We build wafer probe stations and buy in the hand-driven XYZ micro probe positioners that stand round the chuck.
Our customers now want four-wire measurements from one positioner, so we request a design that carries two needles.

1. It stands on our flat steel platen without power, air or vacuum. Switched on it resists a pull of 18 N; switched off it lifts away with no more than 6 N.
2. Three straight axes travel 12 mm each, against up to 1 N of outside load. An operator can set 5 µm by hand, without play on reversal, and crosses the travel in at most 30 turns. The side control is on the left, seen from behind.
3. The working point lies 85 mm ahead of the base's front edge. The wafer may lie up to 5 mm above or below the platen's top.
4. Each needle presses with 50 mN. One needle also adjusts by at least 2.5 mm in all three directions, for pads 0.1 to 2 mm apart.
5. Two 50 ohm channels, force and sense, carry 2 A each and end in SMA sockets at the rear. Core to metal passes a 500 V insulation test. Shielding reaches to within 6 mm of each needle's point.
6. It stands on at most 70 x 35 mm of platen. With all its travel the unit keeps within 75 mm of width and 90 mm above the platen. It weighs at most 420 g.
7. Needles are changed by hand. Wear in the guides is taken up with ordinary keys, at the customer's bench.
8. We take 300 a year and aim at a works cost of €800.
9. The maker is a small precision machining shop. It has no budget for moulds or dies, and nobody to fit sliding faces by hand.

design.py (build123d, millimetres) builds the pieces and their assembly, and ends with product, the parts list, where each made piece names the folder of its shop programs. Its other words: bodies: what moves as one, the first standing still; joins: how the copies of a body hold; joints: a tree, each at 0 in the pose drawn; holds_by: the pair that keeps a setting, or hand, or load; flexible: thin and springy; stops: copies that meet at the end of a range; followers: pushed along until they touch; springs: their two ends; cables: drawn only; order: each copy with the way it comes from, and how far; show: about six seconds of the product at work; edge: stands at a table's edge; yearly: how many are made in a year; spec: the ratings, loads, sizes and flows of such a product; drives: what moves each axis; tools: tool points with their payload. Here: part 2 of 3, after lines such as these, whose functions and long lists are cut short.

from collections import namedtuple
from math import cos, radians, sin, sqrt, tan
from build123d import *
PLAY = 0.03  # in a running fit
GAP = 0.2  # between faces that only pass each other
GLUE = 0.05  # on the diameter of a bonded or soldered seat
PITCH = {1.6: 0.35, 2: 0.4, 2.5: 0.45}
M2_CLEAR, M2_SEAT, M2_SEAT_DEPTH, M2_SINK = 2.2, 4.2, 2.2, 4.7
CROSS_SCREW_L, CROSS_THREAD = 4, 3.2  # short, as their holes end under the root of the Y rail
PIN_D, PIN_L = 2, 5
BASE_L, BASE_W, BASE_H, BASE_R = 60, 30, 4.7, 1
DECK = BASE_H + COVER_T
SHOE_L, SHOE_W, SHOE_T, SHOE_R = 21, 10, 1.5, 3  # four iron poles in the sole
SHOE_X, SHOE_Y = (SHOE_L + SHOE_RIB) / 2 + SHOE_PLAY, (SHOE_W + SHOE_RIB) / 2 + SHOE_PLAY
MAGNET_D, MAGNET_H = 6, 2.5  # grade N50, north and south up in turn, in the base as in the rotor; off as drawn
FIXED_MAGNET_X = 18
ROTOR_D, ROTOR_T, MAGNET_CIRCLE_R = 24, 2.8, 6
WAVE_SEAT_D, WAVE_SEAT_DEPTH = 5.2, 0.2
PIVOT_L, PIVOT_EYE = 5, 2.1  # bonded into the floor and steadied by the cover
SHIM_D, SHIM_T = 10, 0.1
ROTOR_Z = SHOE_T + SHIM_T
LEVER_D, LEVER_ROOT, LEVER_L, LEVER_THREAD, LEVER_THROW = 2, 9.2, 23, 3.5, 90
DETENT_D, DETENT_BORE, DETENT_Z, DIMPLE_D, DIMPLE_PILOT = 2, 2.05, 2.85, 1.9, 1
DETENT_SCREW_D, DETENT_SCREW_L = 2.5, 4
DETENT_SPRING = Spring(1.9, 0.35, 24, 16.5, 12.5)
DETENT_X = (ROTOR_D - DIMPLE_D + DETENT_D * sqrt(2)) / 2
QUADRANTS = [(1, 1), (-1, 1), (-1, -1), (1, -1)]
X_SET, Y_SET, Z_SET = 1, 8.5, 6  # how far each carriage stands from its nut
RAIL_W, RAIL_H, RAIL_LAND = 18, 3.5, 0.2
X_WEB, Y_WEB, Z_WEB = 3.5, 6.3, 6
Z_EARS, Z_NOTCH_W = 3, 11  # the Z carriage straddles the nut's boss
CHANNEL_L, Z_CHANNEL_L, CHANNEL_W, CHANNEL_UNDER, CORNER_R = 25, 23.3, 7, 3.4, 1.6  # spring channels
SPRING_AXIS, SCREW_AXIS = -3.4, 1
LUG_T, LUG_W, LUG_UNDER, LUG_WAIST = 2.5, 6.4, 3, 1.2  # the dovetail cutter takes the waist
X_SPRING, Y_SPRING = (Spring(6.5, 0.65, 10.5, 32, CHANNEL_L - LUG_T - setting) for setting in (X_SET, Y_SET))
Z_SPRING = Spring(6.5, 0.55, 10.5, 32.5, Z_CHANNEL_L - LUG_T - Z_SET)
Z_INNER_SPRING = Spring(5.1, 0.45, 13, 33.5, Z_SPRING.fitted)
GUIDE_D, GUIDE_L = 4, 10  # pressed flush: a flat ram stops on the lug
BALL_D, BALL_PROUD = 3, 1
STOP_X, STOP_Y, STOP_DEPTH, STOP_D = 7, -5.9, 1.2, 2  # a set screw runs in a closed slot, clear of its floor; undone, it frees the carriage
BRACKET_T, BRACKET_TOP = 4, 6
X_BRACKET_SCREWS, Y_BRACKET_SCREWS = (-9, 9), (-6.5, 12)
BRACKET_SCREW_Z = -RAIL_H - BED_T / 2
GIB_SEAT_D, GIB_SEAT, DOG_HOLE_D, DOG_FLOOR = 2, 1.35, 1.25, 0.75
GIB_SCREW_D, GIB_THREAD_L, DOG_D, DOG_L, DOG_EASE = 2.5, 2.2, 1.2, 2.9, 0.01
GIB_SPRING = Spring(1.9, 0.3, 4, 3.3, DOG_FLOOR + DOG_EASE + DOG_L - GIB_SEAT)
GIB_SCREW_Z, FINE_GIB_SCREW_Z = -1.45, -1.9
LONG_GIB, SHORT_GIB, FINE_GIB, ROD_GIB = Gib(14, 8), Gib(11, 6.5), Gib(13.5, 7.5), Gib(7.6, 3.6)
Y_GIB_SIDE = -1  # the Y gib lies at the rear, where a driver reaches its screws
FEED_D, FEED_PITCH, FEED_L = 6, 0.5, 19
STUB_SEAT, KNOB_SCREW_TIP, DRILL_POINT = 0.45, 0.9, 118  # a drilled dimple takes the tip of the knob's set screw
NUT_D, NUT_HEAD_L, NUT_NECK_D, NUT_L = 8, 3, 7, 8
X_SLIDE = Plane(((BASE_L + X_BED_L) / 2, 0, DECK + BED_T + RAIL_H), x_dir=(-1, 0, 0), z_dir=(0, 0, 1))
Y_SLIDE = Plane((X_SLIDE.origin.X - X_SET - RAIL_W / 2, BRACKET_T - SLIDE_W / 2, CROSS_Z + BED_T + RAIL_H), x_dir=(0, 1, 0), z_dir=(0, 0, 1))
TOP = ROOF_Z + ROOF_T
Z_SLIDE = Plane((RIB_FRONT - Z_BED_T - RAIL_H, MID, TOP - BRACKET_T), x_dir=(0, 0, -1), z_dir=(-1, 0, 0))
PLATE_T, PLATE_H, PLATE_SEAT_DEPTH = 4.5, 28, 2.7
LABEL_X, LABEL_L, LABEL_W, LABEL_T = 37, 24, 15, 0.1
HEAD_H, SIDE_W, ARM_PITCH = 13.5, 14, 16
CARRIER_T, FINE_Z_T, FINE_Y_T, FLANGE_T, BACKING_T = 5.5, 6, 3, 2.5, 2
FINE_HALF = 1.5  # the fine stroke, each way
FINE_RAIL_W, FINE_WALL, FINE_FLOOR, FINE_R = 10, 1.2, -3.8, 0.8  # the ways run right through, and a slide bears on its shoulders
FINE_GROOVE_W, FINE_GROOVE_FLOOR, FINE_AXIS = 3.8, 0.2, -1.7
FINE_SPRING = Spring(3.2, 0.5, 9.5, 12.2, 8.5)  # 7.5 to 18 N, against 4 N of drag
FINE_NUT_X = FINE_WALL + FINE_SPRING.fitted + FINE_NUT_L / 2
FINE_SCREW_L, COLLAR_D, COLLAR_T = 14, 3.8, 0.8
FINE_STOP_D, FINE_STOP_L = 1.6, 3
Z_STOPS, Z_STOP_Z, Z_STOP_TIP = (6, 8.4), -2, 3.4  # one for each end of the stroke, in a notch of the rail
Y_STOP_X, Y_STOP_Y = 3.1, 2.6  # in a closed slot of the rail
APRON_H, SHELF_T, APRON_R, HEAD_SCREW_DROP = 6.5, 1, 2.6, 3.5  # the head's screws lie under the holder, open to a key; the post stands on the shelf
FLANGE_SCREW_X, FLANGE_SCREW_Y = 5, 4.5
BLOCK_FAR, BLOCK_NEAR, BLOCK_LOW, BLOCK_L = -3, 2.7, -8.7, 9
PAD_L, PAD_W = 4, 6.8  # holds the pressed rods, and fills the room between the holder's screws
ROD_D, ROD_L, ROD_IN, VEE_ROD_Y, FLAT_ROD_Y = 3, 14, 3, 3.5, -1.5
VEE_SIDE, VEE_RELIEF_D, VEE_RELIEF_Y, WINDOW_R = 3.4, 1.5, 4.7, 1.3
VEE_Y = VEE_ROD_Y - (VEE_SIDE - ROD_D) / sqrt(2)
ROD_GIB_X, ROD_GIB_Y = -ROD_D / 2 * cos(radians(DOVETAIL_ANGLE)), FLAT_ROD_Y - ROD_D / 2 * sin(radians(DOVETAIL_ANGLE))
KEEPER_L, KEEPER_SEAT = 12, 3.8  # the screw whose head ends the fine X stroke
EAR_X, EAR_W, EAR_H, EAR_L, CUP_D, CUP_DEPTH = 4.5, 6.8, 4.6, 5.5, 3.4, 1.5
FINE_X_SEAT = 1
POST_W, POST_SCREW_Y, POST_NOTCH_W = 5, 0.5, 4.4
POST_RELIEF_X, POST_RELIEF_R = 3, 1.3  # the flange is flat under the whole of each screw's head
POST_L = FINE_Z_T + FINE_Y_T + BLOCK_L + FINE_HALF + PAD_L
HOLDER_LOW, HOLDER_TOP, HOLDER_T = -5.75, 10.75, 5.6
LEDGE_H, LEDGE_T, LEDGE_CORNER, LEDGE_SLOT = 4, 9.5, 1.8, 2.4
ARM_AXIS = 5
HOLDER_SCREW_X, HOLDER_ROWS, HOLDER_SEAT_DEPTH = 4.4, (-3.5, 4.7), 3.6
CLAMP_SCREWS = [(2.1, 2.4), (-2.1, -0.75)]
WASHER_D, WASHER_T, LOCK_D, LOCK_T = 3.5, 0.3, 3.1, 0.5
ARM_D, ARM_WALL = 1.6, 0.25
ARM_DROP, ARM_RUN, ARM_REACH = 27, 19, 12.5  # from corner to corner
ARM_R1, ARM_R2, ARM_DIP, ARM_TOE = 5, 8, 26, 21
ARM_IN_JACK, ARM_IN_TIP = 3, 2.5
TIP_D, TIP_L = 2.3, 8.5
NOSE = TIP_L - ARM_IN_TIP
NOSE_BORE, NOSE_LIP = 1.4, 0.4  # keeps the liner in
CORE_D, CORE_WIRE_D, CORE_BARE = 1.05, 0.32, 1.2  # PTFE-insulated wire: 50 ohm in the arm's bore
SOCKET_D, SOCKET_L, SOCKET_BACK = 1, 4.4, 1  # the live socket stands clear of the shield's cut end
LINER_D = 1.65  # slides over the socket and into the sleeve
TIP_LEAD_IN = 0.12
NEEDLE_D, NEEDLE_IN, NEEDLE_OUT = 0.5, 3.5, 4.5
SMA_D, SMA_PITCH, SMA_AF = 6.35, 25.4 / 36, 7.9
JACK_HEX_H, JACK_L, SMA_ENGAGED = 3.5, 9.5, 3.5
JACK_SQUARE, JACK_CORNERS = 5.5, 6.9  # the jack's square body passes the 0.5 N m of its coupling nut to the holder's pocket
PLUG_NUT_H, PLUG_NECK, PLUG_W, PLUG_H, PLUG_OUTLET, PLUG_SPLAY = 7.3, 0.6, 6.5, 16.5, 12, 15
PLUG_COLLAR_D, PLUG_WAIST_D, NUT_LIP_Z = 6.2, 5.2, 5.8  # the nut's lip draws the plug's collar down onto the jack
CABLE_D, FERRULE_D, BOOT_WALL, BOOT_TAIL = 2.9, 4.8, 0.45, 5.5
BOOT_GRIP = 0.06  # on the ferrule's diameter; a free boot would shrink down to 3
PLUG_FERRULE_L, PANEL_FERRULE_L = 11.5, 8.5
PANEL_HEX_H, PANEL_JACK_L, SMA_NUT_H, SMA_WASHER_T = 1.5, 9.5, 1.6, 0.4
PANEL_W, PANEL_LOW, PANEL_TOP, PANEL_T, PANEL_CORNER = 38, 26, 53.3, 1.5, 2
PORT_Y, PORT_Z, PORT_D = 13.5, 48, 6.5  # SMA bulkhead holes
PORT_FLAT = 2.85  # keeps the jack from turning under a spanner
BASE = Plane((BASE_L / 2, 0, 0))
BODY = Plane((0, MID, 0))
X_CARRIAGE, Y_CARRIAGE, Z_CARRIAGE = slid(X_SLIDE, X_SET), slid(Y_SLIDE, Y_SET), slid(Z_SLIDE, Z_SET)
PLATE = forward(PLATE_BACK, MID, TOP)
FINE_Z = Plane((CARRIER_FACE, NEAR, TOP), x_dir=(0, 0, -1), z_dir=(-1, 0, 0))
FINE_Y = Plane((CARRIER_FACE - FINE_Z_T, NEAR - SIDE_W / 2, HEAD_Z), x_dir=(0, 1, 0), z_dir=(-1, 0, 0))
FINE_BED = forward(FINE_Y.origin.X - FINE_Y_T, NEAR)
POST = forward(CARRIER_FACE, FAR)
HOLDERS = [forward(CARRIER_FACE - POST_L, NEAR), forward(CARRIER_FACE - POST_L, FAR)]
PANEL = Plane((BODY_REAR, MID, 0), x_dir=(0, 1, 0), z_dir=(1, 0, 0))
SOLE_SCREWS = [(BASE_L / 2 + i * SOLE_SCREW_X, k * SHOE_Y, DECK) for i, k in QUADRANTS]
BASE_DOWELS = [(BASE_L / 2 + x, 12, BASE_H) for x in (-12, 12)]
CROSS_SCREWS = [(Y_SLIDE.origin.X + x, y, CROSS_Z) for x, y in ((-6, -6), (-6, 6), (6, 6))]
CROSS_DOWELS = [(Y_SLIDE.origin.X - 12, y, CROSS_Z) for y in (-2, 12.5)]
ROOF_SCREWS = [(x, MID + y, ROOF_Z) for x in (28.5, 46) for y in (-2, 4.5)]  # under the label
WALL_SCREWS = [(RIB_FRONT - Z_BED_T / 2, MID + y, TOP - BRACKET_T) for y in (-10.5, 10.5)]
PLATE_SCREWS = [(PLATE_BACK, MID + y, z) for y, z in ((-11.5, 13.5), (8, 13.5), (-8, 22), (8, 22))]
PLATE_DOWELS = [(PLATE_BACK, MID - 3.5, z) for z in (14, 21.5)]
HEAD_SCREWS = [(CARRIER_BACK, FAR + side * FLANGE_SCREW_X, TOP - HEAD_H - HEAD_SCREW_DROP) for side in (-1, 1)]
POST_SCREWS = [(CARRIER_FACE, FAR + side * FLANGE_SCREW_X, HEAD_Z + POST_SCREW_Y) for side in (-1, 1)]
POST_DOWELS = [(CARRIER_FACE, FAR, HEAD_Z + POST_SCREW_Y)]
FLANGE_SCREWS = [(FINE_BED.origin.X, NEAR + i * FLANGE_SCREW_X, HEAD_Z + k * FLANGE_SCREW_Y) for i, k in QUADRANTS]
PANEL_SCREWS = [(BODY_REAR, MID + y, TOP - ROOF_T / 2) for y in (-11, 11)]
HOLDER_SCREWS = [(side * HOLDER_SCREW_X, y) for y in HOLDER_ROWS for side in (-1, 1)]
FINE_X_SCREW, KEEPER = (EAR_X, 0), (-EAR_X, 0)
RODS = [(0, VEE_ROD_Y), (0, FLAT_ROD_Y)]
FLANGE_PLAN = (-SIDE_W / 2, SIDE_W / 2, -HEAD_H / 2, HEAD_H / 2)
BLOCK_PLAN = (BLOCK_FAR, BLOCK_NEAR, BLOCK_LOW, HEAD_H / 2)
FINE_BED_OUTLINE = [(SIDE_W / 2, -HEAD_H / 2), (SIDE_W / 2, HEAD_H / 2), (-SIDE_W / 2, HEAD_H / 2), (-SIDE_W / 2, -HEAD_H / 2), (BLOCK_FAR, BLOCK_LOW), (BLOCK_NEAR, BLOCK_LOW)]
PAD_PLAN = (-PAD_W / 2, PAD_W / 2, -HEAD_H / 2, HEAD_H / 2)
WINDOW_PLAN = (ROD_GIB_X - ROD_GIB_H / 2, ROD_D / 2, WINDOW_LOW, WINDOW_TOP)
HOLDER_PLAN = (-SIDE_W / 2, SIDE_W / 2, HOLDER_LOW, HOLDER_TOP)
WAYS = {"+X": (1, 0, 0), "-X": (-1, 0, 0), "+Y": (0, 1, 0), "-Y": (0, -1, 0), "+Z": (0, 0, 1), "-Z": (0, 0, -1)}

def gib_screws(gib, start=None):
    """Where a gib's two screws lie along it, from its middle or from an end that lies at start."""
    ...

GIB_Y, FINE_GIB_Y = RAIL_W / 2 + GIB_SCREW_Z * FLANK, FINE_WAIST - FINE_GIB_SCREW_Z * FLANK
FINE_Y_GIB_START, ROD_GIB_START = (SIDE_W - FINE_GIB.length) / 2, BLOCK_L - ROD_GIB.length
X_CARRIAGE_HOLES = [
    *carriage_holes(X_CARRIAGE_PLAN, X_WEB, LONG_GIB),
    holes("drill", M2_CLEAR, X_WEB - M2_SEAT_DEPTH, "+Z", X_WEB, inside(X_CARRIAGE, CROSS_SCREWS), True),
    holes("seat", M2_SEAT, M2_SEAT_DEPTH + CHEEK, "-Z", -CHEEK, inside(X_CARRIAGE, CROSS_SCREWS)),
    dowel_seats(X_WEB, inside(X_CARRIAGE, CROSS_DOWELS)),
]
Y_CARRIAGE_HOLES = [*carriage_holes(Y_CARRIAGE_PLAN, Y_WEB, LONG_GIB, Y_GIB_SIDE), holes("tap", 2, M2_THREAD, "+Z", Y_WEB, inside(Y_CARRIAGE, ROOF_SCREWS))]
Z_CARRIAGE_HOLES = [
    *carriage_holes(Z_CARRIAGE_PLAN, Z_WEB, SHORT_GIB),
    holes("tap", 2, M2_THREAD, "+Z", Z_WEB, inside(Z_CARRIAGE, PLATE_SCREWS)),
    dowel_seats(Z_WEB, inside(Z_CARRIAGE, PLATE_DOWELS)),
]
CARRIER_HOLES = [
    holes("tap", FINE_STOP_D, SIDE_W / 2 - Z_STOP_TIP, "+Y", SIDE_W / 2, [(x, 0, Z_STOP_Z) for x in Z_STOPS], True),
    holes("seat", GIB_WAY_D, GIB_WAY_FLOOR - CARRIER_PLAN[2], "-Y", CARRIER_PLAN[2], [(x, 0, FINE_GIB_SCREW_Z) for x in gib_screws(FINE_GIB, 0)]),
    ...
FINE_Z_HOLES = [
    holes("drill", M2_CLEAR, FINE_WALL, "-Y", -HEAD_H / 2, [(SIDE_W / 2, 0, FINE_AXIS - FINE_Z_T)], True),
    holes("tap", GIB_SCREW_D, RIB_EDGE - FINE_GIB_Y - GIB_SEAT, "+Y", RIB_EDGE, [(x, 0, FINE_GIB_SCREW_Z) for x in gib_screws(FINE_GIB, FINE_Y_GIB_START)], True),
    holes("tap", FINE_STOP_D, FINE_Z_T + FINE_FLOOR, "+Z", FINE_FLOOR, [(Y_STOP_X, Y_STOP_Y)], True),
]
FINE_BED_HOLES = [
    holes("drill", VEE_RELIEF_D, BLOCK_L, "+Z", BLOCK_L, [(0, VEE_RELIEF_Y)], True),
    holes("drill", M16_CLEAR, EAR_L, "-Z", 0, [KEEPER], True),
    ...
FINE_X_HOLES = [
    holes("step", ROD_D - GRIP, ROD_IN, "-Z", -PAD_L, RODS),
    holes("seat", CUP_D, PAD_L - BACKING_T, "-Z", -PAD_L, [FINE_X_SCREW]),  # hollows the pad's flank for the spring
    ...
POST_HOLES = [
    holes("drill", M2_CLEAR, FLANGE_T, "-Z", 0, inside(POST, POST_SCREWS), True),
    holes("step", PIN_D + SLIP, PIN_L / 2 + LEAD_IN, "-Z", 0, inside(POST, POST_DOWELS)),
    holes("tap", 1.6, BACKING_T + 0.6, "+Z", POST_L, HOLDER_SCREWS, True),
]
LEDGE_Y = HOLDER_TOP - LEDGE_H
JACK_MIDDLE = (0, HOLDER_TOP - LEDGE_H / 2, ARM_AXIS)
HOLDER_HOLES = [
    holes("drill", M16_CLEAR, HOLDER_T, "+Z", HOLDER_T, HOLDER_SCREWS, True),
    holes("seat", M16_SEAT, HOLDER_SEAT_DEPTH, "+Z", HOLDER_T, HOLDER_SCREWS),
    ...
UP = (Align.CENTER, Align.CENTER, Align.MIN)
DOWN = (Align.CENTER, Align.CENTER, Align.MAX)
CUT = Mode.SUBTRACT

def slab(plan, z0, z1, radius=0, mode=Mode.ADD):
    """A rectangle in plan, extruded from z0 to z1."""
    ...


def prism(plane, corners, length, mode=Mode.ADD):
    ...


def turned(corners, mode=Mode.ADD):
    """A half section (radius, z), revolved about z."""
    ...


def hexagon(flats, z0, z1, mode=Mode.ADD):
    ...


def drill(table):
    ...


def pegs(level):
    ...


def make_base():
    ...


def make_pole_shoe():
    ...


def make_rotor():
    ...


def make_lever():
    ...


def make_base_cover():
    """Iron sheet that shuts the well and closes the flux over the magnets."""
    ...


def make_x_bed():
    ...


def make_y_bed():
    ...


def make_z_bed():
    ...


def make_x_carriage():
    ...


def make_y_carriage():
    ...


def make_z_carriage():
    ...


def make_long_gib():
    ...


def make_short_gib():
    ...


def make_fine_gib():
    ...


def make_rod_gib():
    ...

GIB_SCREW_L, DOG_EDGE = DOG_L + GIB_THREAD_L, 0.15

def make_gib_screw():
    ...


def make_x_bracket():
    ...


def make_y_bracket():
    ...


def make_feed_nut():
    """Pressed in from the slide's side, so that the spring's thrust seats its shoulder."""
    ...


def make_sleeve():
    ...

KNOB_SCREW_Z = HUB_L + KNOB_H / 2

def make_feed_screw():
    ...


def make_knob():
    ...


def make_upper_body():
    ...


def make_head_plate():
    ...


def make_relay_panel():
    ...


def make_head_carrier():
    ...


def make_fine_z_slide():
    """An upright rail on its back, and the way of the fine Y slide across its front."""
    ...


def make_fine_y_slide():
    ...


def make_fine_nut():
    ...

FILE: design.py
def make_fine_x_bed():
    with BuildPart() as piece:
        prism(Plane.XY, FINE_BED_OUTLINE, FLANGE_T)
        slab(BLOCK_PLAN, FLANGE_T, BLOCK_L)
        # The near ear is the nut of the fine X screw and the cup of its spring; the far one stops the keeper screw
        with BuildSketch(Plane.XY.offset(FLANGE_T)) as ears:
            with Locations((BLOCK_FAR, 0)):
                Rectangle(BLOCK_NEAR - BLOCK_FAR, HEAD_H, align=(Align.MIN, Align.CENTER))
            Rectangle(2 * EAR_W, EAR_H)
            fillet([v for v in ears.vertices() if abs(v.Y) < EAR_H and abs(v.X) < EAR_X], WINDOW_R)
            fillet([v for v in ears.vertices() if abs(v.X) > EAR_X], FINE_R)
        extrude(amount=EAR_L - FLANGE_T)
        # The vee of the upper rod, and the window of the lower rod and its gib
        with BuildSketch():
            with Locations((0, VEE_Y)):
                RectangleRounded(VEE_SIDE, VEE_SIDE, WINDOW_R, rotation=45)
        extrude(amount=BLOCK_L, mode=CUT)
        slab(WINDOW_PLAN, 0, BLOCK_L, WINDOW_R, CUT)
        drill(FINE_BED_HOLES)
    return piece.part


def make_fine_x_slide():
    with BuildPart() as slide:
        slab(FLANGE_PLAN, -BACKING_T, 0)
        slab(PAD_PLAN, -PAD_L, -BACKING_T)
        pegs(0)
        drill(FINE_X_HOLES)
    return slide.part


def make_fixed_post():
    with BuildPart() as post:
        slab(FLANGE_PLAN, 0, POST_L)
        with BuildSketch(Plane.XZ):
            with Locations(*[(side * (POST_W + SIDE_W) / 2, FLANGE_T) for side in (-1, 1)]):
                RectangleRounded(SIDE_W, POST_L - FLANGE_T - BACKING_T, CORNER_R, align=(Align.CENTER, Align.MIN))
            with Locations(*[(side * (POST_RELIEF_X + SIDE_W / 2), FLANGE_T + POST_RELIEF_R) for side in (-1, 1)]):
                SlotCenterToCenter(SIDE_W, 2 * POST_RELIEF_R)
        extrude(amount=HEAD_H, both=True, mode=CUT)
        # Notches in the backing let the post's screws and their driver straight in
        with BuildSketch(Plane.XY.offset(POST_L)):
            with Locations(*[(side * (FLANGE_SCREW_X + SIDE_W / 2), POST_SCREW_Y) for side in (-1, 1)]):
                SlotCenterToCenter(SIDE_W, POST_NOTCH_W)
        extrude(amount=-BACKING_T - CORNER_R, mode=CUT)
        pegs(POST_L)
        drill(POST_HOLES)
    return post.part


GROOVE_W = ARM_D + GLUE
LEDGE_SECTION = [(-SIDE_W / 2, 0), (SIDE_W / 2, 0), (SIDE_W / 2, LEDGE_T - LEDGE_CORNER), (SIDE_W / 2 - LEDGE_CORNER, LEDGE_T), (LEDGE_CORNER - SIDE_W / 2, LEDGE_T), (-SIDE_W / 2, LEDGE_T - LEDGE_CORNER)]


def make_holder():
    with BuildPart() as holder:
        slab(HOLDER_PLAN, 0, HOLDER_T)
        prism(Plane.XZ.offset(-HOLDER_TOP), LEDGE_SECTION, LEDGE_H)
        slab((-LEDGE_SLOT / 2, LEDGE_SLOT / 2, LEDGE_Y, HOLDER_TOP), HOLDER_T, LEDGE_T, mode=CUT)
        slab((-GROOVE_W / 2, GROOVE_W / 2, HOLDER_LOW, HOLDER_TOP), ARM_AXIS - ARM_D / 2, HOLDER_T, mode=CUT)
        with BuildSketch(Plane.XZ.offset(-HOLDER_TOP)):
            with Locations((0, ARM_AXIS)):
                RectangleRounded(JACK_SQUARE + GLUE, JACK_SQUARE + GLUE, FINE_R)
        extrude(amount=LEDGE_H, mode=CUT)
        drill(HOLDER_HOLES)
    return holder.part


def arm_heading(side):
    return Vector(-cos(radians(ARM_DIP)) * cos(radians(ARM_TOE)), side * cos(radians(ARM_DIP)) * sin(radians(ARM_TOE)), -sin(radians(ARM_DIP)))


def arm_path(side):
    """Down from the jack, forward, then down and in toward the other arm."""
    heel, knee, heading = Vector(0, 0, -ARM_DROP), Vector(-ARM_RUN, 0, -ARM_DROP), arm_heading(side)
    ahead = Vector(-1, 0, 0)
    leg = ARM_R2 * tan(radians(heading.get_angle(ahead) / 2))
    with BuildLine() as path:
        drop = Line((0, 0, 0), heel + Vector(0, 0, ARM_R1))
        first = TangentArc(drop @ 1, heel + ahead * ARM_R1, tangent=drop % 1)
        run = Line(first @ 1, knee - ahead * leg)
        second = TangentArc(run @ 1, knee + heading * leg, tangent=ahead)
        Line(second @ 1, knee + heading * ARM_REACH)
    return path.wire()


def arm(side):
    """The copper shield of a semi-rigid 50 ohm line."""
    path = arm_path(side)
    with BuildPart() as piece:
        with BuildSketch():
            Circle(ARM_D / 2)
            Circle(ARM_D / 2 - ARM_WALL, mode=CUT)
        sweep(path=path)
    return piece.part


def make_left_arm():
    return arm(1)


def make_right_arm():
    return arm(-1)


def core(side):
    """The arm's inner wire, stripped at both ends for the jack's contact and the socket's cup."""
    path = arm_path(side)
    with BuildPart() as wire:
        with BuildSketch():
            Circle(CORE_D / 2)
        sweep(path=path)
        Cylinder(CORE_WIRE_D / 2, CORE_BARE, align=UP)
        with Locations(Plane(path @ 1, z_dir=arm_heading(side))):
            Cylinder(SOCKET_D / 2, SOCKET_BACK, align=UP)
            Cylinder(CORE_WIRE_D / 2, SOCKET_BACK + CORE_BARE, align=UP)
    return wire.part


def tube(outer, bore, length):
    with BuildPart() as piece:
        Cylinder(outer / 2, length, align=UP)
        Hole(bore / 2)
    return piece.part


def make_tip_sleeve():
    with BuildPart() as sleeve:
        Cylinder(TIP_D / 2, TIP_L, align=UP)
        Cylinder((ARM_D + GLUE) / 2, TIP_L - NOSE_LIP, align=UP, mode=CUT)
        Cone((ARM_D + GLUE) / 2 + TIP_LEAD_IN, (ARM_D + GLUE) / 2, TIP_LEAD_IN, align=UP, mode=CUT)
        Hole(NOSE_BORE / 2)
    return sleeve.part


def make_spring(spring):
    return tube(spring.outer, spring.outer - 2 * spring.wire, spring.fitted)


# Bought parts
def make_cap_screw(d, length):
    head, tip = {1.6: 1.5, 2: 1.9}[d], 0.12 * d
    with BuildPart() as screw:
        turned([(0, -length), (d / 2 - tip, -length), (d / 2, tip - length), (d / 2, 0), (head, 0), (head, 0.9 * d), (head - 0.15, d), (0, d)])
        hexagon(1.5, 0.45 * d, d, CUT)
    return screw.part


def make_sole_screw():
    with BuildPart() as screw:
        turned([(0, -8), (0.8, -8), (1, -7.8), (1, -1.24), (2.24, 0), (0, 0)])
        hexagon(1.3, -0.9, 0, CUT)
    return screw.part


def make_set_screw(d, length):
    tip = 0.12 * d
    with BuildPart() as screw:
        turned([(0, -length), (d / 2 - tip, -length), (d / 2, tip - length), (d / 2, 0), (0, 0)])
        hexagon(0.45 * d, -0.8, 0, CUT)
    return screw.part


def make_pin(d, length, edge=None):
    with BuildPart() as pin:
        Cylinder(d / 2, length, align=UP)
        chamfer(pin.edges().filter_by(GeomType.CIRCLE), edge or d / 10)
    return pin.part


def make_ball(d):
    with BuildPart() as ball:
        Sphere(d / 2)
    return ball.part


def make_label():
    with BuildPart() as label:
        with BuildSketch():
            RectangleRounded(LABEL_L, LABEL_W, 1)
        extrude(amount=LABEL_T)
    return label.part


def sma_hexagon(z0, z1):
    """The first feature of each SMA piece: its hexagon, with turned-off corners."""
    flat = SMA_AF / 2
    hexagon(SMA_AF, z0, z1)
    turned([(0, z0), (flat - 0.1, z0), (flat + 0.45, z0 + 0.4), (flat + 0.45, z1 - 0.4), (flat - 0.1, z1), (0, z1)], Mode.INTERSECT)


def sma_barrel(length):
    Cylinder(SMA_D / 2, length, align=UP)
    with Locations((0, 0, length)):
        CounterBoreHole(0.45, 2.3, 1.9, 4)


def make_arm_jack():
    with BuildPart() as jack:
        sma_hexagon(0, JACK_HEX_H)
        sma_barrel(JACK_L)
        with BuildSketch():
            Rectangle(JACK_SQUARE, JACK_SQUARE)
            Circle(JACK_CORNERS / 2, mode=Mode.INTERSECT)
        extrude(amount=-LEDGE_H)
        # The shield's seat, and the solder cup of the centre contact
        with Locations(Plane((0, 0, -LEDGE_H), z_dir=(0, 0, -1))):
            CounterBoreHole((CORE_WIRE_D + GLUE) / 2, (ARM_D + GLUE) / 2, ARM_IN_JACK, ARM_IN_JACK + CORE_BARE)
    return jack.part


def make_coupling_nut():
    with BuildPart() as nut:
        sma_hexagon(1.5, PLUG_NUT_H)
        Cylinder(SMA_AF / 2 - 0.2, 1.5, align=UP)
        Cylinder(SMA_D / 2, NUT_LIP_Z, align=UP, mode=CUT)
        Hole((PLUG_WAIST_D + GAP) / 2)
    return nut.part


def make_angle_plug():
    shoulder, half = PLUG_NUT_H + PLUG_NECK, PLUG_W / 2
    collar, waist, neck = PLUG_COLLAR_D / 2, PLUG_WAIST_D / 2, PLUG_NUT_H + PLAY
    with BuildPart() as plug:
        slab((-half, half, -half, half), shoulder, PLUG_H)
        turned([(0, shoulder), (half - 0.1, shoulder), (half + 0.9, shoulder + 0.5), (half + 0.9, PLUG_H - 0.7), (half - 0.1, PLUG_H), (0, PLUG_H)], Mode.INTERSECT)
        turned([(half - 0.8, PLUG_H), (half - 0.6, PLUG_H - 0.2), (half - 0.4, PLUG_H)], CUT)  # the seam of the solder cap
        turned([(0, SMA_ENGAGED), (collar, SMA_ENGAGED), (collar, NUT_LIP_Z), (waist, NUT_LIP_Z), (waist, neck), (SMA_D / 2, neck), (SMA_D / 2, shoulder), (0, shoulder)])
        with Locations(Plane((half + PLUG_FERRULE_L, 0, PLUG_OUTLET), z_dir=(1, 0, 0))):
            Cylinder(FERRULE_D / 2, PLUG_FERRULE_L, align=DOWN)
    return plug.part


def make_panel_jack():
    with BuildPart() as jack:
        sma_hexagon(-PANEL_HEX_H, 0)
        sma_barrel(PANEL_JACK_L)
        slab((-SMA_D, SMA_D, PORT_FLAT - GAP / 2, SMA_D), 0, PANEL_JACK_L, mode=CUT)
        Cylinder(FERRULE_D / 2, PANEL_HEX_H + PANEL_FERRULE_L, align=DOWN)
    return jack.part


def make_panel_nut():
    with BuildPart() as nut:
        sma_hexagon(0, SMA_NUT_H)
        Hole(SMA_D / 2)
    return nut.part


def make_boot(ferrule_l):
    """Heat-shrink sleeve, as it lies over a ferrule and its cable."""
    wide, slim, end = FERRULE_D / 2, (CABLE_D + 0.1) / 2, ferrule_l + BOOT_TAIL
    bore = wide - BOOT_GRIP / 2
    with BuildPart() as boot:
        turned([(bore, 0), (wide + BOOT_WALL, 0), (wide + BOOT_WALL, ferrule_l + 0.3), (slim + BOOT_WALL, ferrule_l + 1.8), (slim + BOOT_WALL, end), (slim, end), (slim, ferrule_l + 1.5), (bore, ferrule_l)])
    return boot.part


def make_needle_socket():
    with BuildPart() as socket:
        Cylinder(SOCKET_D / 2, SOCKET_L, align=UP)
        Cylinder((CORE_WIRE_D + GLUE) / 2, CORE_BARE, align=UP, mode=CUT)  # the solder cup
        with Locations((0, 0, NOSE - SOCKET_BACK)):
            Hole(NEEDLE_D / 2, NEEDLE_IN)
    return socket.part


def make_needle():
    with BuildPart() as needle:
        turned([(0, -NEEDLE_IN), (NEEDLE_D / 2, -NEEDLE_IN), (NEEDLE_D / 2, 1), (0.012, NEEDLE_OUT), (0, NEEDLE_OUT)])
    return needle.part


# Places of the copies
def facing(point, face, by=0):
    """At a point, with z the given way, and shifted along it."""
    return Plane(point, z_dir=WAYS[face]).location * Pos(0, 0, by)


def spot(place):
    return [round(v, 3) for v in place.position]


def copies(name, first, last=None):
    return [f"{name}-{k}" for k in range(first, (last or first) + 1)]


SLIDES, CARRIAGES, SETTINGS = [X_SLIDE, Y_SLIDE, Z_SLIDE], [X_CARRIAGE, Y_CARRIAGE, Z_CARRIAGE], [X_SET, Y_SET, Z_SET]
# Each gib with the frame of its way, the place of its sliding face there, and the piece that carries its screws
GIBBED = [
    (LONG_GIB, X_CARRIAGE, (0, GIB_Y, GIB_SCREW_Z), "X carriage-1"),
    (LONG_GIB, Y_CARRIAGE, (0, Y_GIB_SIDE * GIB_Y, GIB_SCREW_Z), "Y carriage-1"),
    (SHORT_GIB, Z_CARRIAGE, (-Z_EARS, GIB_Y, GIB_SCREW_Z), "Z carriage-1"),
    (FINE_GIB, FINE_Z, (0, -FINE_GIB_Y, FINE_GIB_SCREW_Z), "Head carrier-1"),
    (FINE_GIB, FINE_Y, (FINE_Y_GIB_START, FINE_GIB_Y, FINE_GIB_SCREW_Z), "Fine Z slide-1"),
    (ROD_GIB, Plane(FINE_BED.origin, x_dir=FINE_BED.z_dir, z_dir=FINE_BED.x_dir), (ROD_GIB_START, -ROD_GIB_Y, ROD_GIB_X), "Fine X bed-1"),
]
GIBS_AT = [frame.location * Pos(x + gib.length / 2, y, z) * Rot(0, 0, 0 if y > 0 else 180) for gib, frame, (x, y, z), _ in GIBBED]
GIB_SCREWS_AT = [place * facing((x, 0, 0), "+Y") for place, (gib, *_) in zip(GIBS_AT, GIBBED) for x in gib_screws(gib)]
OUTWARD = Plane((0, 0, SCREW_AXIS), x_dir=(0, 0, -1), z_dir=(-1, 0, 0)).location
FEEDS_AT = [frame.location * OUTWARD * Pos(0, 0, BALL_PROUD) for frame in CARRIAGES]
SPRINGS_AT = [frame.location * facing((LUG_T, 0, SPRING_AXIS), "+X") for frame in CARRIAGES]
ROTOR_AT = BASE.location * Pos(0, 0, ROTOR_Z) * Rot(0, 0, LEVER_THROW / 2 - 90)
DETENT_AT = BASE.location * facing((DETENT_X, 0, DETENT_Z), "+X")
DETENT_SPRING_AT = DETENT_AT * Pos(0, 0, sqrt((DETENT_D / 2) ** 2 - (DETENT_SPRING.outer / 2 - DETENT_SPRING.wire) ** 2))
COLLARS_AT = [frame.location * facing((0, 0, FINE_AXIS), "-X") for frame in (FINE_Z, FINE_Y)]
FINE_SCREWS_AT = [*(place * Pos(0, 0, COLLAR_T) for place in COLLARS_AT), HOLDERS[0].location * Pos(*FINE_X_SCREW, -FINE_X_SEAT)]
FINE_SPRINGS_AT = [*(frame.location * facing((FINE_WALL, 0, FINE_AXIS), "+X") for frame in (FINE_Z, FINE_Y)), FINE_BED.location * Pos(*FINE_X_SCREW, EAR_L - CUP_DEPTH)]
FINE_STOPS_AT = [*(FINE_Z.location * facing((x, Z_STOP_TIP, Z_STOP_Z), "+Y", FINE_STOP_L) for x in Z_STOPS),
                 FINE_Y.location * facing((Y_STOP_X, Y_STOP_Y, STOP_DEPTH - 2 * GAP - RAIL_H), "-Z", FINE_STOP_L)]
CLAMP_Z = ARM_AXIS + sqrt((ARM_D / 2) ** 2 - (CLAMP_SCREWS[0][0] - WASHER_D / 2) ** 2)  # each washer bears on the arm before it meets the holder
CLAMPS_AT = [frame.location * Pos(x, y, CLAMP_Z) for frame in HOLDERS for x, y in CLAMP_SCREWS]
JACKS_AT = [Pos(frame.from_local_coords((0, HOLDER_TOP, ARM_AXIS))) for frame in HOLDERS]
ARMS_AT = [place * Pos(0, 0, ARM_IN_JACK - LEDGE_H) for place in JACKS_AT]
TIPS_AT = [place * Plane(arm_path(side) @ 1, z_dir=arm_heading(side)).location for place, side in zip(ARMS_AT, (1, -1))]
PLUGS_AT = [place * Pos(0, 0, JACK_L - SMA_ENGAGED) * Rot(0, 0, side * PLUG_SPLAY) for place, side in zip(JACKS_AT, (-1, 1))]
PLUG_BOOTS_AT = [place * facing((PLUG_W / 2, 0, PLUG_OUTLET), "+X") for place in PLUGS_AT]
PORTS_AT = [PANEL.location * Pos(side * PORT_Y, PORT_Z, 0) for side in (-1, 1)]
PANEL_BOOTS_AT = [place * facing((0, 0, -PANEL_HEX_H), "-Z") for place in PORTS_AT]
STOP_L, KNOB_SCREW_L, JACK_SCREW_L = 4, 6, 4

if __name__ == "__main__":
    shoe, magnet, dowel = make_pole_shoe(), make_pin(MAGNET_D, MAGNET_H, 0.2), make_pin(PIN_D, PIN_L)
    nut, sleeve, feed_screw, knob, holder = make_feed_nut(), make_sleeve(), make_feed_screw(), make_knob(), make_holder()
    m2x5, gib_screw, gib_spring = make_cap_screw(2, 5), make_gib_screw(), make_spring(GIB_SPRING)
    assembly = Compound(children=[
        BASE.location * make_base(),  # Base-1
        *[BASE.location * Pos(i * SHOE_X, k * SHOE_Y, 0) * Rot(0, 0, 90 - 90 * i) * shoe for i, k in QUADRANTS],  # Pole shoe
        BASE.location * Pos(0, 0, (DECK - PIVOT_L) / 2) * make_pin(PIN_D, PIVOT_L, 0.1),  # Pivot pin-1
        BASE.location * Pos(0, 0, SHOE_T) * tube(SHIM_D, M2_CLEAR, SHIM_T),  # Thrust washer-1
        ROTOR_AT * make_rotor(),  # Rotor-1
        *[BASE.location * Pos(i * FIXED_MAGNET_X, k * SHOE_Y, SHOE_T) * magnet for i, k in QUADRANTS],  # Magnet
        *[ROTOR_AT * place * Pos(0, 0, ROTOR_T - MAGNET_H) * magnet for place in PolarLocations(MAGNET_CIRCLE_R, 4)],  # Magnet
        ROTOR_AT * facing((LEVER_ROOT, 0, ROTOR_T / 2), "+X") * make_lever(),  # Lever-1
        ROTOR_AT * Pos(0, 0, ROTOR_T - WAVE_SEAT_DEPTH) * tube(5, M2_CLEAR, 0.5),  # Wave washer-1
        DETENT_AT * make_ball(DETENT_D),  # Detent ball-1
        DETENT_SPRING_AT * make_spring(DETENT_SPRING),  # Detent spring-1
        DETENT_SPRING_AT * Pos(0, 0, DETENT_SPRING.fitted + DETENT_SCREW_L) * make_set_screw(DETENT_SCREW_D, DETENT_SCREW_L),  # Detent screw-1
        BASE.location * Pos(0, 0, BASE_H) * make_base_cover(),  # Base cover-1
        *[facing(p, "-Z", DECK - 0.11) * make_sole_screw() for p in SOLE_SCREWS],  # Sole screw
        X_SLIDE.location * make_x_bed(),  # X bed-1
        Y_SLIDE.location * make_y_bed(),  # Y bed-1
        Z_SLIDE.location * make_z_bed(),  # Z bed-1
        X_CARRIAGE.location * make_x_carriage(),  # X carriage-1
        Y_CARRIAGE.location * make_y_carriage(),  # Y carriage-1
        Z_CARRIAGE.location * make_z_carriage(),  # Z carriage-1
        *[place * make_long_gib() for place in GIBS_AT[:2]],  # Long gib
        GIBS_AT[2] * make_short_gib(),  # Short gib-1
        *[place * make_fine_gib() for place in GIBS_AT[3:5]],  # Fine gib
        GIBS_AT[5] * make_rod_gib(),  # Rod gib-1
        *[place * Pos(0, 0, GIB_SEAT) * gib_spring for place in GIB_SCREWS_AT],  # Gib spring
        *[place * Pos(0, 0, DOG_FLOOR + DOG_EASE) * gib_screw for place in GIB_SCREWS_AT],  # Gib screw
        *[frame.location * Pos(STOP_X, STOP_Y, GAP - STOP_DEPTH + STOP_L) * make_set_screw(STOP_D, STOP_L) for frame in CARRIAGES],  # Stop screw
        *[frame.location * Pos(BALL_D / 2 - BALL_PROUD, 0, SCREW_AXIS) * make_ball(BALL_D) for frame in CARRIAGES],  # Contact ball
        *[place * Pos(0, 0, -LUG_T) * make_pin(GUIDE_D, GUIDE_L) for place in SPRINGS_AT],  # Guide pin
        SPRINGS_AT[0] * make_spring(X_SPRING),  # X spring-1
        SPRINGS_AT[1] * make_spring(Y_SPRING),  # Y spring-1
        SPRINGS_AT[2] * make_spring(Z_SPRING),  # Z spring-1

        SPRINGS_AT[2] * make_spring(Z_INNER_SPRING),  # Z inner spring-1
        X_SLIDE.location * Plane.YZ.location * make_x_bracket(),  # X bracket-1
        Y_SLIDE.location * Plane.YZ.location * make_y_bracket(),  # Y bracket-1
        *[frame.location * facing((0, y, BRACKET_SCREW_Z), "-X", BRACKET_T) * make_cap_screw(2, 8) for frame, screws in ((X_SLIDE, X_BRACKET_SCREWS), (Y_SLIDE, Y_BRACKET_SCREWS)) for y in screws],  # Bracket screw
        *[frame.location * OUTWARD * nut for frame in SLIDES],  # Feed nut
        *[frame.location * OUTWARD * Pos(0, 0, BRACKET_T) * sleeve for frame in SLIDES],  # Sleeve
        *[place * feed_screw for place in FEEDS_AT],  # Feed screw
        *[place * Pos(0, 0, FEED_L) * knob for place in FEEDS_AT],  # Knob
        *[place * facing((KNOB_SCREW_TIP, 0, FEED_L + KNOB_SCREW_Z), "+X", KNOB_SCREW_L) * make_set_screw(2, KNOB_SCREW_L) for place in FEEDS_AT],  # Knob screw
        BODY.location * make_upper_body(),  # Upper body-1
        BODY.location * Pos(LABEL_X, 0, TOP) * make_label(),  # Label-1
        PLATE.location * make_head_plate(),  # Head plate-1
        *[facing(p, "-Z", X_WEB - M2_SEAT_DEPTH) * make_cap_screw(2, CROSS_SCREW_L) for p in CROSS_SCREWS],  # Cross screw
        *[Pos(x, y, TOP - M2_SEAT_DEPTH) * m2x5 for x, y, _ in WALL_SCREWS + ROOF_SCREWS],  # Body screw
        *[facing(p, "-X", PLATE_T - PLATE_SEAT_DEPTH) * m2x5 for p in PLATE_SCREWS],  # Plate screw
        *[facing(p, "+Z", -PIN_L / 2) * dowel for p in BASE_DOWELS + CROSS_DOWELS],  # Dowel
        *[facing(p, "-X", -PIN_L / 2) * dowel for p in PLATE_DOWELS + POST_DOWELS],  # Dowel
        FINE_Z.location * make_head_carrier(),  # Head carrier-1
        POST.location * make_fixed_post(),  # Fixed post-1
        *[facing(p, "-X", CARRIER_T + SHELF_T) * make_cap_screw(2, 10) for p in HEAD_SCREWS],  # Head screw
        *[facing(p, "-X", FLANGE_T) * make_cap_screw(2, 6) for p in POST_SCREWS],  # Post screw
        FINE_Y.location * make_fine_z_slide(),  # Fine Z slide-1
        FINE_Y.location * make_fine_y_slide(),  # Fine Y slide-1
        FINE_BED.location * make_fine_x_bed(),  # Fine X bed-1
        HOLDERS[0].location * make_fine_x_slide(),  # Fine X slide-1
        *[facing(p, "-X", FLANGE_T) * m2x5 for p in FLANGE_SCREWS],  # Flange screw
        *[frame.location * Pos(FINE_NUT_X, 0, 0) * make_fine_nut() for frame in (FINE_Z, FINE_Y)],  # Fine nut
        *[place * tube(COLLAR_D, M2_CLEAR, COLLAR_T) for place in COLLARS_AT],  # Fine collar
        *[place * make_cap_screw(2, FINE_SCREW_L) for place in FINE_SCREWS_AT],  # Fine screw
        *[place * make_spring(FINE_SPRING) for place in FINE_SPRINGS_AT],  # Fine spring
        *[place * make_set_screw(FINE_STOP_D, FINE_STOP_L) for place in FINE_STOPS_AT],  # Fine stop screw
        *[HOLDERS[0].location * Pos(x, y, ROD_IN - PAD_L - ROD_L) * make_pin(ROD_D, ROD_L) for x, y in RODS],  # Guide rod
        FINE_BED.location * facing((*KEEPER, KEEPER_SEAT - FINE_HALF), "-Z") * make_cap_screw(1.6, KEEPER_L),  # Keeper screw-1
        *[frame.location * holder for frame in HOLDERS],  # Holder
        *[frame.location * Pos(x, y, HOLDER_T - HOLDER_SEAT_DEPTH) * make_cap_screw(1.6, 4) for frame in HOLDERS for x, y in HOLDER_SCREWS],  # Holder screw
        *[place * tube(WASHER_D, 1.7, WASHER_T) for place in CLAMPS_AT],  # Clamp washer
        *[place * Pos(0, 0, WASHER_T) * tube(LOCK_D, 1.7, LOCK_T) for place in CLAMPS_AT],  # Lock washer
        *[place * Pos(0, 0, WASHER_T + LOCK_T) * make_cap_screw(1.6, 5) for place in CLAMPS_AT],  # Clamp screw
        *[frame.location * facing(JACK_MIDDLE, face, JACK_SQUARE / 2 + JACK_SCREW_L) * make_set_screw(1.6, JACK_SCREW_L) for frame, face in zip(HOLDERS, ("+X", "-X"))],  # Jack screw
        *[place * make_arm_jack() for place in JACKS_AT],  # Arm jack
        ARMS_AT[0] * make_left_arm(),  # Left arm-1
        ARMS_AT[1] * make_right_arm(),  # Right arm-1
        ARMS_AT[0] * core(1),  # Left core-1
        ARMS_AT[1] * core(-1),  # Right core-1
        *[place * Pos(0, 0, -ARM_IN_TIP) * make_tip_sleeve() for place in TIPS_AT],  # Tip sleeve
        *[place * tube(LINER_D, SOCKET_D, NOSE - NOSE_LIP) for place in TIPS_AT],  # Tip liner
        *[place * Pos(0, 0, SOCKET_BACK) * make_needle_socket() for place in TIPS_AT],  # Needle socket
        *[place * Pos(0, 0, NOSE) * make_needle() for place in TIPS_AT],  # Needle
        *[place * make_angle_plug() for place in PLUGS_AT],  # Angle plug
        *[place * make_coupling_nut() for place in PLUGS_AT],  # Coupling nut
        *[place * make_boot(PLUG_FERRULE_L) for place in PLUG_BOOTS_AT],  # Plug boot
        PANEL.location * make_relay_panel(),  # Relay panel-1
        *[facing(p, "+X", PANEL_T) * m2x5 for p in PANEL_SCREWS],  # Panel screw
        *[place * make_panel_jack() for place in PORTS_AT],  # Panel jack
        *[place * Pos(0, 0, PANEL_T) * tube(8.5, PORT_D, SMA_WASHER_T) for place in PORTS_AT],  # Panel washer
        *[place * Pos(0, 0, PANEL_T + SMA_WASHER_T) * make_panel_nut() for place in PORTS_AT],  # Panel nut
        *[place * make_boot(PANEL_FERRULE_L) for place in PANEL_BOOTS_AT],  # Panel boot
    ])


def made(name, material, finish, **more):
    return {name: {"folder": name.lower().replace(" ", "_"), "material": material, "finish": finish, **more}}


def thread(male, d, pitch, z0, z1):
    return [{"male": male, "d": d, "pitch": pitch, "from": [0, 0, z0], "to": [0, 0, z1]}]


def gib_threads(table):
    return [{"male": False, "d": hole.d, "pitch": PITCH[hole.d], "from": list(p), "to": list(Vector(p) - Vector(WAYS[hole.face]) * hole.depth)}
            for hole in table if (hole.kind, hole.d) == ("tap", GIB_SCREW_D) for p in hole.points]


def put(names, way=None, travel=20):
    step = {"put": [names] if isinstance(names, str) else names}
    return {**step, "from": list(WAYS[way] if isinstance(way, str) else way), "travel": travel} if way else step


def group(name, *steps):
    return {"group": name, "steps": list(steps)}


def carriage_steps(k, name, way):
    return [put(name), put(f"Guide pin-{k}", way), put(f"Contact ball-{k}", way)]


def nut_steps(k, inward, outward):
    return [put(f"Feed nut-{k}", inward), put(f"Sleeve-{k}", outward)]


def feed_steps(k, way):
    return [group(f"feed {k}", put(f"Feed screw-{k}"), put(f"Knob-{k}", way), put(f"Knob screw-{k}", -SLIDES[k - 1].z_dir)), put(f"@feed {k}", way, 30)]


def gib_set(k):
    return [name for piece in ("Gib spring", "Gib screw") for name in copies(piece, 2 * k - 1, 2 * k)]


def gib_screw_steps(k, way):
    return [put(gib_set(k)[:2], way, 25), put(gib_set(k)[2:], way, 25)]


def gib_steps(k, name, along, across):
    """The slide lies flat for this. Pushed in flush with the end of its way, a gib has its seats under the screws."""
    return [put(name, along, 40), *gib_screw_steps(k, across)]


def arm_steps(k, hand, side):
    """The socket is soldered to the core in the open; liner and sleeve then slide over it."""
    heading, pair = arm_heading(side), (2 * k - 1, 2 * k)
    return [
        put(f"Holder-{k}", "-X"),
        put(copies("Holder screw", 4 * k - 3, 4 * k), "-X"),
        group(f"arm {k}", put(f"{hand} arm-1"), {"put": [f"{hand} core-1"], "in_place": "threaded"}, put(f"Arm jack-{k}", "+Z"),
              *[put(f"{piece}-{k}", heading) for piece in ("Needle socket", "Tip liner", "Tip sleeve")]),
        {"put": [f"@arm {k}"], "path": [[0, 0, LEDGE_H + 0.5], [-30, 0, 0]]},
        *[put(copies(piece, *pair), "-X", 10) for piece in ("Clamp washer", "Lock washer", "Clamp screw")],
        put(f"Jack screw-{k}", (0, -side, 0), 8),
    ]


def probe(k, hand):
    """The copies of one probe, from its holder to its needle and plug."""
    single = ("Holder", "Jack screw", "Arm jack", "Tip sleeve", "Tip liner", "Needle socket", "Needle", "Angle plug", "Coupling nut", "Plug boot")
    paired = [name for piece in ("Clamp washer", "Lock washer", "Clamp screw") for name in copies(piece, 2 * k - 1, 2 * k)]
    return [f"{hand} arm-1", f"{hand} core-1", *[f"{piece}-{k}" for piece in single], *paired, *copies("Holder screw", 4 * k - 3, 4 * k)]


def lead_end(body, place, by):
    """A cable's point on the axis of a ferrule, heading from the plug to the panel."""
    way = Plane(place).z_dir
    return [body, spot(place * Pos(0, 0, by)), list(way if way.X > 0 else -way)]


def relay_cable(k, body, bow, heading):
    """Its bow is the slack for the whole Z stroke and the fine strokes."""
    plug, panel = PLUG_BOOTS_AT[k], PANEL_BOOTS_AT[k]
    return {"d": CABLE_D, "finish": "#8b9092 plastic", "through": [
        lead_end(body, plug, PLUG_FERRULE_L), lead_end(body, plug, PLUG_FERRULE_L + BOOT_TAIL),
        ["upper body", bow, heading],
        lead_end("upper body", panel, PANEL_FERRULE_L + BOOT_TAIL), lead_end("upper body", panel, PANEL_FERRULE_L)]}


ALUMINIUM, BRASS, STEEL = "aluminium 6061-T6", "brass C360", "steel C45"
BLACK, BLACK_STEEL, BRIGHT = "black anodised", "blackened steel", "stainless steel"
ANGLE_PLUG = "SMA right-angle crimp plug 50 ohm for 1.5D-2V"
AXES = list(zip((1, 2, 3), "XYZ", SLIDES, SETTINGS, ("base", "cross stage", "upper body"), ("cross stage", "upper body", "head")))
FINE_AXES = [(1, "fine Z", FINE_Z, "head", "Head carrier-1", "Fine Z slide-1"), (2, "fine Y", FINE_Y, "fine Z stage", "Fine Z slide-1", "Fine Y slide-1")]
RETURN_SPRINGS = {"X": {"X spring-1": X_SPRING}, "Y": {"Y spring-1": Y_SPRING}, "Z": {"Z spring-1": Z_SPRING, "Z inner spring-1": Z_INNER_SPRING}}
FEED_TURN, FINE_TURN = 360 / FEED_PITCH, 360 / PITCH[2]  # degrees a millimetre
FINE_RANGE, FINE_TURNS = [-FINE_HALF, FINE_HALF], [-FINE_HALF * FINE_TURN, FINE_HALF * FINE_TURN]

product = {
    "name": "XYZ micro probe positioner",
    "yearly": 300,
    "pieces": {
        **made("Base", BRASS, "nickel"),
        **made("Pole shoe", "steel DC01", "nickel"),
        **made("Rotor", BRASS, "brass", threads=[{"male": False, "d": LEVER_D, "pitch": PITCH[2], "from": [ROTOR_D / 2, 0, ROTOR_T / 2], "to": [LEVER_ROOT, 0, ROTOR_T / 2]}]),
        **made("Lever", "stainless steel 420", BRIGHT, threads=thread(True, LEVER_D, PITCH[2], 0, LEVER_THREAD)),
        **made("Base cover", "steel DC01", BLACK_STEEL),
        **made("X bed", STEEL, BLACK_STEEL),
        **made("Y bed", STEEL, BLACK_STEEL),
        **made("Z bed", STEEL, BLACK_STEEL),
        **made("X carriage", ALUMINIUM, BLACK, threads=gib_threads(X_CARRIAGE_HOLES)),
        **made("Y carriage", ALUMINIUM, BLACK, threads=gib_threads(Y_CARRIAGE_HOLES)),
        **made("Z carriage", ALUMINIUM, BLACK, threads=gib_threads(Z_CARRIAGE_HOLES)),
        **made("Long gib", BRASS, "black"),
        **made("Short gib", BRASS, "black"),
        **made("Fine gib", "phosphor bronze", "black"),
        **made("Rod gib", BRASS, "black"),
        **made("Gib screw", "free-cutting steel 11SMnPb30", BLACK_STEEL, threads=thread(True, GIB_SCREW_D, PITCH[GIB_SCREW_D], DOG_L, GIB_SCREW_L)),
        **made("Gib spring", "spring steel", "steel"),
        **made("Detent spring", "spring steel", "steel"),
        **made("X spring", "spring steel", "steel"),
        **made("Y spring", "spring steel", "steel"),
        **made("Z spring", "spring steel", "steel"),
        **made("Z inner spring", "spring steel", "steel"),
        **made("X bracket", ALUMINIUM, BLACK),
        **made("Y bracket", ALUMINIUM, BLACK),
        **made("Feed nut", BRASS, "brass", threads=thread(False, FEED_D, FEED_PITCH, 0, NUT_L)),
        **made("Sleeve", "acetal (POM)", "white plastic"),
        **made("Feed screw", "stainless steel 420", BRIGHT, threads=thread(True, FEED_D, FEED_PITCH, 0, FEED_L)),
        **made("Knob", BRASS, "nickel"),
        **made("Upper body", ALUMINIUM, BLACK),
        **made("Head plate", ALUMINIUM, BLACK),
        **made("Head carrier", ALUMINIUM, BLACK, threads=gib_threads(CARRIER_HOLES)),
        **made("Fixed post", ALUMINIUM, BLACK),
        **made("Fine Z slide", BRASS, "black", threads=gib_threads(FINE_Z_HOLES)),
        **made("Fine Y slide", ALUMINIUM, BLACK),
        **made("Fine X bed", BRASS, "black", threads=gib_threads(FINE_BED_HOLES)),
        **made("Fine X slide", ALUMINIUM, BLACK),
        **made("Fine nut", BRASS, "brass"),
        **made("Fine spring", "spring steel", "steel"),
        **made("Holder", "acetal (POM)", "#e3c9a0 plastic"),
        **made("Left arm", "copper", "copper"),
        **made("Right arm", "copper", "copper"),
        **made("Tip sleeve", "copper", "copper"),
        **made("Relay panel", "aluminium 5052-H32", BLACK),
        "Magnet": {"bought": "MAGNET 6x2.5"},
        "Thrust washer": {"bought": "PTFE shim washer 2.2 x 10 x 0.1", "material": "PTFE", "finish": "white plastic", "grams": 0.02},
        "Wave washer": {"bought": "DIN137 M2"},
        "Sole screw": {"bought": "ISO10642 M2x8", "finish": BRIGHT},
        "Pivot pin": {"bought": "ISO2338 2x5"},
        "Dowel": {"bought": "ISO2338 2x5"},
        "Fine stop screw": {"bought": "ISO4026 M1.6x3", "finish": BLACK_STEEL},
        "Guide pin": {"bought": "ISO2338 4x10"},
        "Guide rod": {"bought": "hardened and ground dowel pin ISO 8734 3 m6 x 14, 60 HRC", "material": "bearing steel 100Cr6", "finish": "steel", "grams": 0.77},
        "Contact ball": {"bought": "BALL 3"},
        "Detent ball": {"bought": "BALL 2"},
        "Detent screw": {"bought": "ISO4026 M2.5x4", "finish": BRIGHT},
        "Stop screw": {"bought": "ISO4026 M2x4", "finish": BLACK_STEEL},
        "Knob screw": {"bought": "ISO4026 M2x6", "finish": BRIGHT},
        "Jack screw": {"bought": "ISO4026 M1.6x4", "finish": BLACK_STEEL},
        "Bracket screw": {"bought": "ISO4762 M2x8", "finish": BLACK_STEEL},
        "Cross screw": {"bought": "ISO4762 M2x4", "finish": BLACK_STEEL},
        **{name: {"bought": "ISO4762 M2x5", "finish": BLACK_STEEL} for name in ("Body screw", "Plate screw", "Panel screw")},
        "Flange screw": {"bought": "ISO4762 M2x5", "finish": BRIGHT},
        "Head screw": {"bought": "ISO4762 M2x10", "finish": BRIGHT},
        "Post screw": {"bought": "ISO4762 M2x6", "finish": BRIGHT},
        "Fine screw": {"bought": "ISO4762 M2x14", "finish": BRIGHT},
        "Fine collar": {"bought": "nickel-plated brass spacer 2.2 x 3.8 x 0.8", "material": "brass", "finish": "nickel", "grams": 0.05},
        "Keeper screw": {"bought": "ISO4762 M1.6x12", "finish": BRIGHT},
        "Holder screw": {"bought": "ISO4762 M1.6x4", "finish": BRIGHT},
        "Clamp screw": {"bought": "ISO4762 M1.6x5", "finish": BRIGHT},
        "Clamp washer": {"bought": "plain washer DIN 433 1.7 x 3.5 x 0.3", "material": "steel", "finish": "nickel", "grams": 0.02},
        "Lock washer": {"bought": "lock washer 1.7 x 3.1 x 0.5", "material": "steel", "finish": "nickel", "grams": 0.02},
        "Label": {"bought": "self-adhesive silver polyester label 24 x 15", "material": "PET", "finish": "#b4b4b6 plastic", "grams": 0.05},
        **{f"{hand} core": {"bought": "PTFE-insulated silver-plated copper wire AWG 28, 1.05 across, 60 long", "material": "copper", "finish": "white plastic", "grams": 0.14, "flexible": True}
           for hand in ("Left", "Right")},
        "Tip liner": {"bought": "PTFE sleeving 1 x 1.65, 5.6 long", "material": "PTFE", "finish": "white plastic", "grams": 0.02},
        "Needle socket": {"bought": "gold-plated spring receptacle with solder cup for 0.5 pins, 2 A", "material": "phosphor bronze", "finish": "gold", "grams": 0.02},
        "Needle": {"bought": "tungsten probe needle 0.5, tip radius 12 um", "material": "tungsten", "finish": "steel", "grams": 0.02},
        "Arm jack": {"bought": "SMA straight solder jack 50 ohm for semi-rigid line", "material": "brass", "finish": "nickel", "grams": 2.6, "threads": thread(True, SMA_D, SMA_PITCH, JACK_HEX_H + 1, JACK_L)},
        "Angle plug": {"bought": ANGLE_PLUG, "material": "brass", "finish": "nickel", "grams": 5},
        "Coupling nut": {"bought": ANGLE_PLUG, "material": "brass", "finish": "nickel", "grams": 1.4, "threads": thread(False, SMA_D, SMA_PITCH, 0, SMA_ENGAGED)},
        "Panel jack": {"bought": "SMA bulkhead crimp jack 50 ohm for 1.5D-2V", "material": "brass", "finish": "nickel", "grams": 3.6, "threads": thread(True, SMA_D, SMA_PITCH, 0, PANEL_JACK_L)},
        "Panel washer": {"bought": "SMA lock washer 6.5 x 8.5 x 0.4", "material": "phosphor bronze", "finish": "nickel", "grams": 0.1},
        "Panel nut": {"bought": "SMA panel nut 1/4-36", "material": "brass", "finish": "nickel", "grams": 0.28, "threads": thread(False, SMA_D, SMA_PITCH, 0, SMA_NUT_H)},
        "Plug boot": {"bought": "heat-shrink sleeve 6/3, 17 long", "material": "LDPE", "finish": "#343634 plastic", "grams": 0.12},
        "Panel boot": {"bought": "heat-shrink sleeve 6/3, 14 long", "material": "LDPE", "finish": "#343634 plastic", "grams": 0.1},
    },
    "bodies": {
        "base": ["Base-1"],
        "rotor": ["Rotor-1", "Lever-1", *copies("Magnet", 5, 8)],
        **{f"{axis} spindle": [f"Feed screw-{k}", f"Knob-{k}", f"Knob screw-{k}"] for k, axis, *_ in AXES},
        "detent": ["Detent ball-1"],
        "cross stage": ["X carriage-1", "Long gib-1", *gib_set(1), "Stop screw-1", "Contact ball-1", "Guide pin-1", "Y bed-1", *copies("Cross screw", 1, len(CROSS_SCREWS)),
                        *copies("Dowel", 3, 4), "X spring-1", "Y bracket-1", *copies("Bracket screw", 3, 4), "Feed nut-2", "Sleeve-2"],
        "upper body": ["Y carriage-1", "Long gib-2", *gib_set(2), "Stop screw-2", "Contact ball-2", "Guide pin-2", "Upper body-1", *copies("Body screw", 1, 6), "Label-1",
                       "Z bed-1", "Y spring-1", "Z spring-1", "Z inner spring-1", "Feed nut-3", "Sleeve-3", "Relay panel-1", *[f"Panel {piece}-{k}" for piece in ("screw", "jack", "washer", "nut", "boot") for k in (1, 2)]],
        "head": ["Z carriage-1", "Short gib-1", *gib_set(3), "Stop screw-3", "Contact ball-3", "Guide pin-3", "Head plate-1", *copies("Plate screw", 1, 4), *copies("Dowel", 5, 7),
                 "Head carrier-1", "Fixed post-1", *copies("Head screw", 1, 2), *copies("Post screw", 1, 2), "Fine nut-1", "Fine spring-1", *copies("Fine stop screw", 1, 2),
                 "Fine gib-1", *gib_set(4), *probe(2, "Right")],
        "fine Z stage": ["Fine Z slide-1", "Fine collar-1", "Fine nut-2", "Fine spring-2", "Fine stop screw-3", "Fine gib-2", *gib_set(5)],
        "fine Y stage": ["Fine Y slide-1", "Fine collar-2", "Fine X bed-1", *copies("Flange screw", 1, 4), "Fine spring-3", "Rod gib-1", *gib_set(6)],
        "fine X stage": ["Fine X slide-1", *copies("Guide rod", 1, 2), "Keeper screw-1", *probe(1, "Left")],
        **{f"fine {axis} spindle": [f"Fine screw-{k}"] for k, axis in enumerate("ZYX", 1)},
    },
    "joins": [
        *[[name, "Base-1", "glue"] for name in copies("Pole shoe", 1, 4) + copies("Magnet", 1, 4)],
        *[[name, "Rotor-1", "glue"] for name in copies("Magnet", 5, 8)],
        ["Pivot pin-1", "Base-1", "glue"],  # retaining compound
        ["Label-1", "Upper body-1", "glue"],
        *[[name, host, "glue"] for k, (*_, host) in enumerate(GIBBED, 1) for name in gib_set(k)[2:]],
        *[[f"Stop screw-{k}", f"{axis} carriage-1", "glue"] for k, axis, *_ in AXES],
        *[[f"Fine stop screw-{k}", host, "glue"] for k, host in enumerate(("Head carrier-1", "Head carrier-1", "Fine Z slide-1"), 1)],
        ["Detent screw-1", "Base-1", "glue"],
        ["Keeper screw-1", "Fine X slide-1", "glue"],
        ["Lever-1", "Rotor-1", "glue"],
        *[[f"Fine nut-{k}", way, "glue"] for k, _, _, _, way, _ in FINE_AXES],  # retaining compound fills the pocket's play
        *[[name, host, "press"] for host, *span in (("Base-1", 1, 2), ("X carriage-1", 3, 4), ("Z carriage-1", 5, 6), ("Head carrier-1", 7)) for name in copies("Dowel", *span)],
        *[[f"{piece}-{k}", f"{axis} carriage-1", "press"] for k, axis, *_ in AXES for piece in ("Guide pin", "Contact ball")],
        *[[f"Feed nut-{k}", host, "press"] for k, host in enumerate(("X bracket-1", "Y bracket-1", "Upper body-1"), 1)],
        *[[f"Sleeve-{k}", f"Feed nut-{k}", "press"] for k in (1, 2, 3)],
        *[[name, "Fine X slide-1", "press"] for name in copies("Guide rod", 1, 2)],
        *[[f"{piece}-{k}", f"{hand} {line}-1", "solder"] for k, hand in enumerate(("Left", "Right"), 1)
          for piece, line in (("Arm jack", "arm"), ("Tip sleeve", "arm"), ("Arm jack", "core"), ("Needle socket", "core"))],
        # The boots are shrunk on, and a needle pulls out of its socket's spring fingers by hand
        *[[f"{inner}-{k}", f"{outer}-{k}", "press"] for k in (1, 2) for inner, outer in (("Needle", "Needle socket"), ("Angle plug", "Plug boot"), ("Panel jack", "Panel boot"))],
    ],
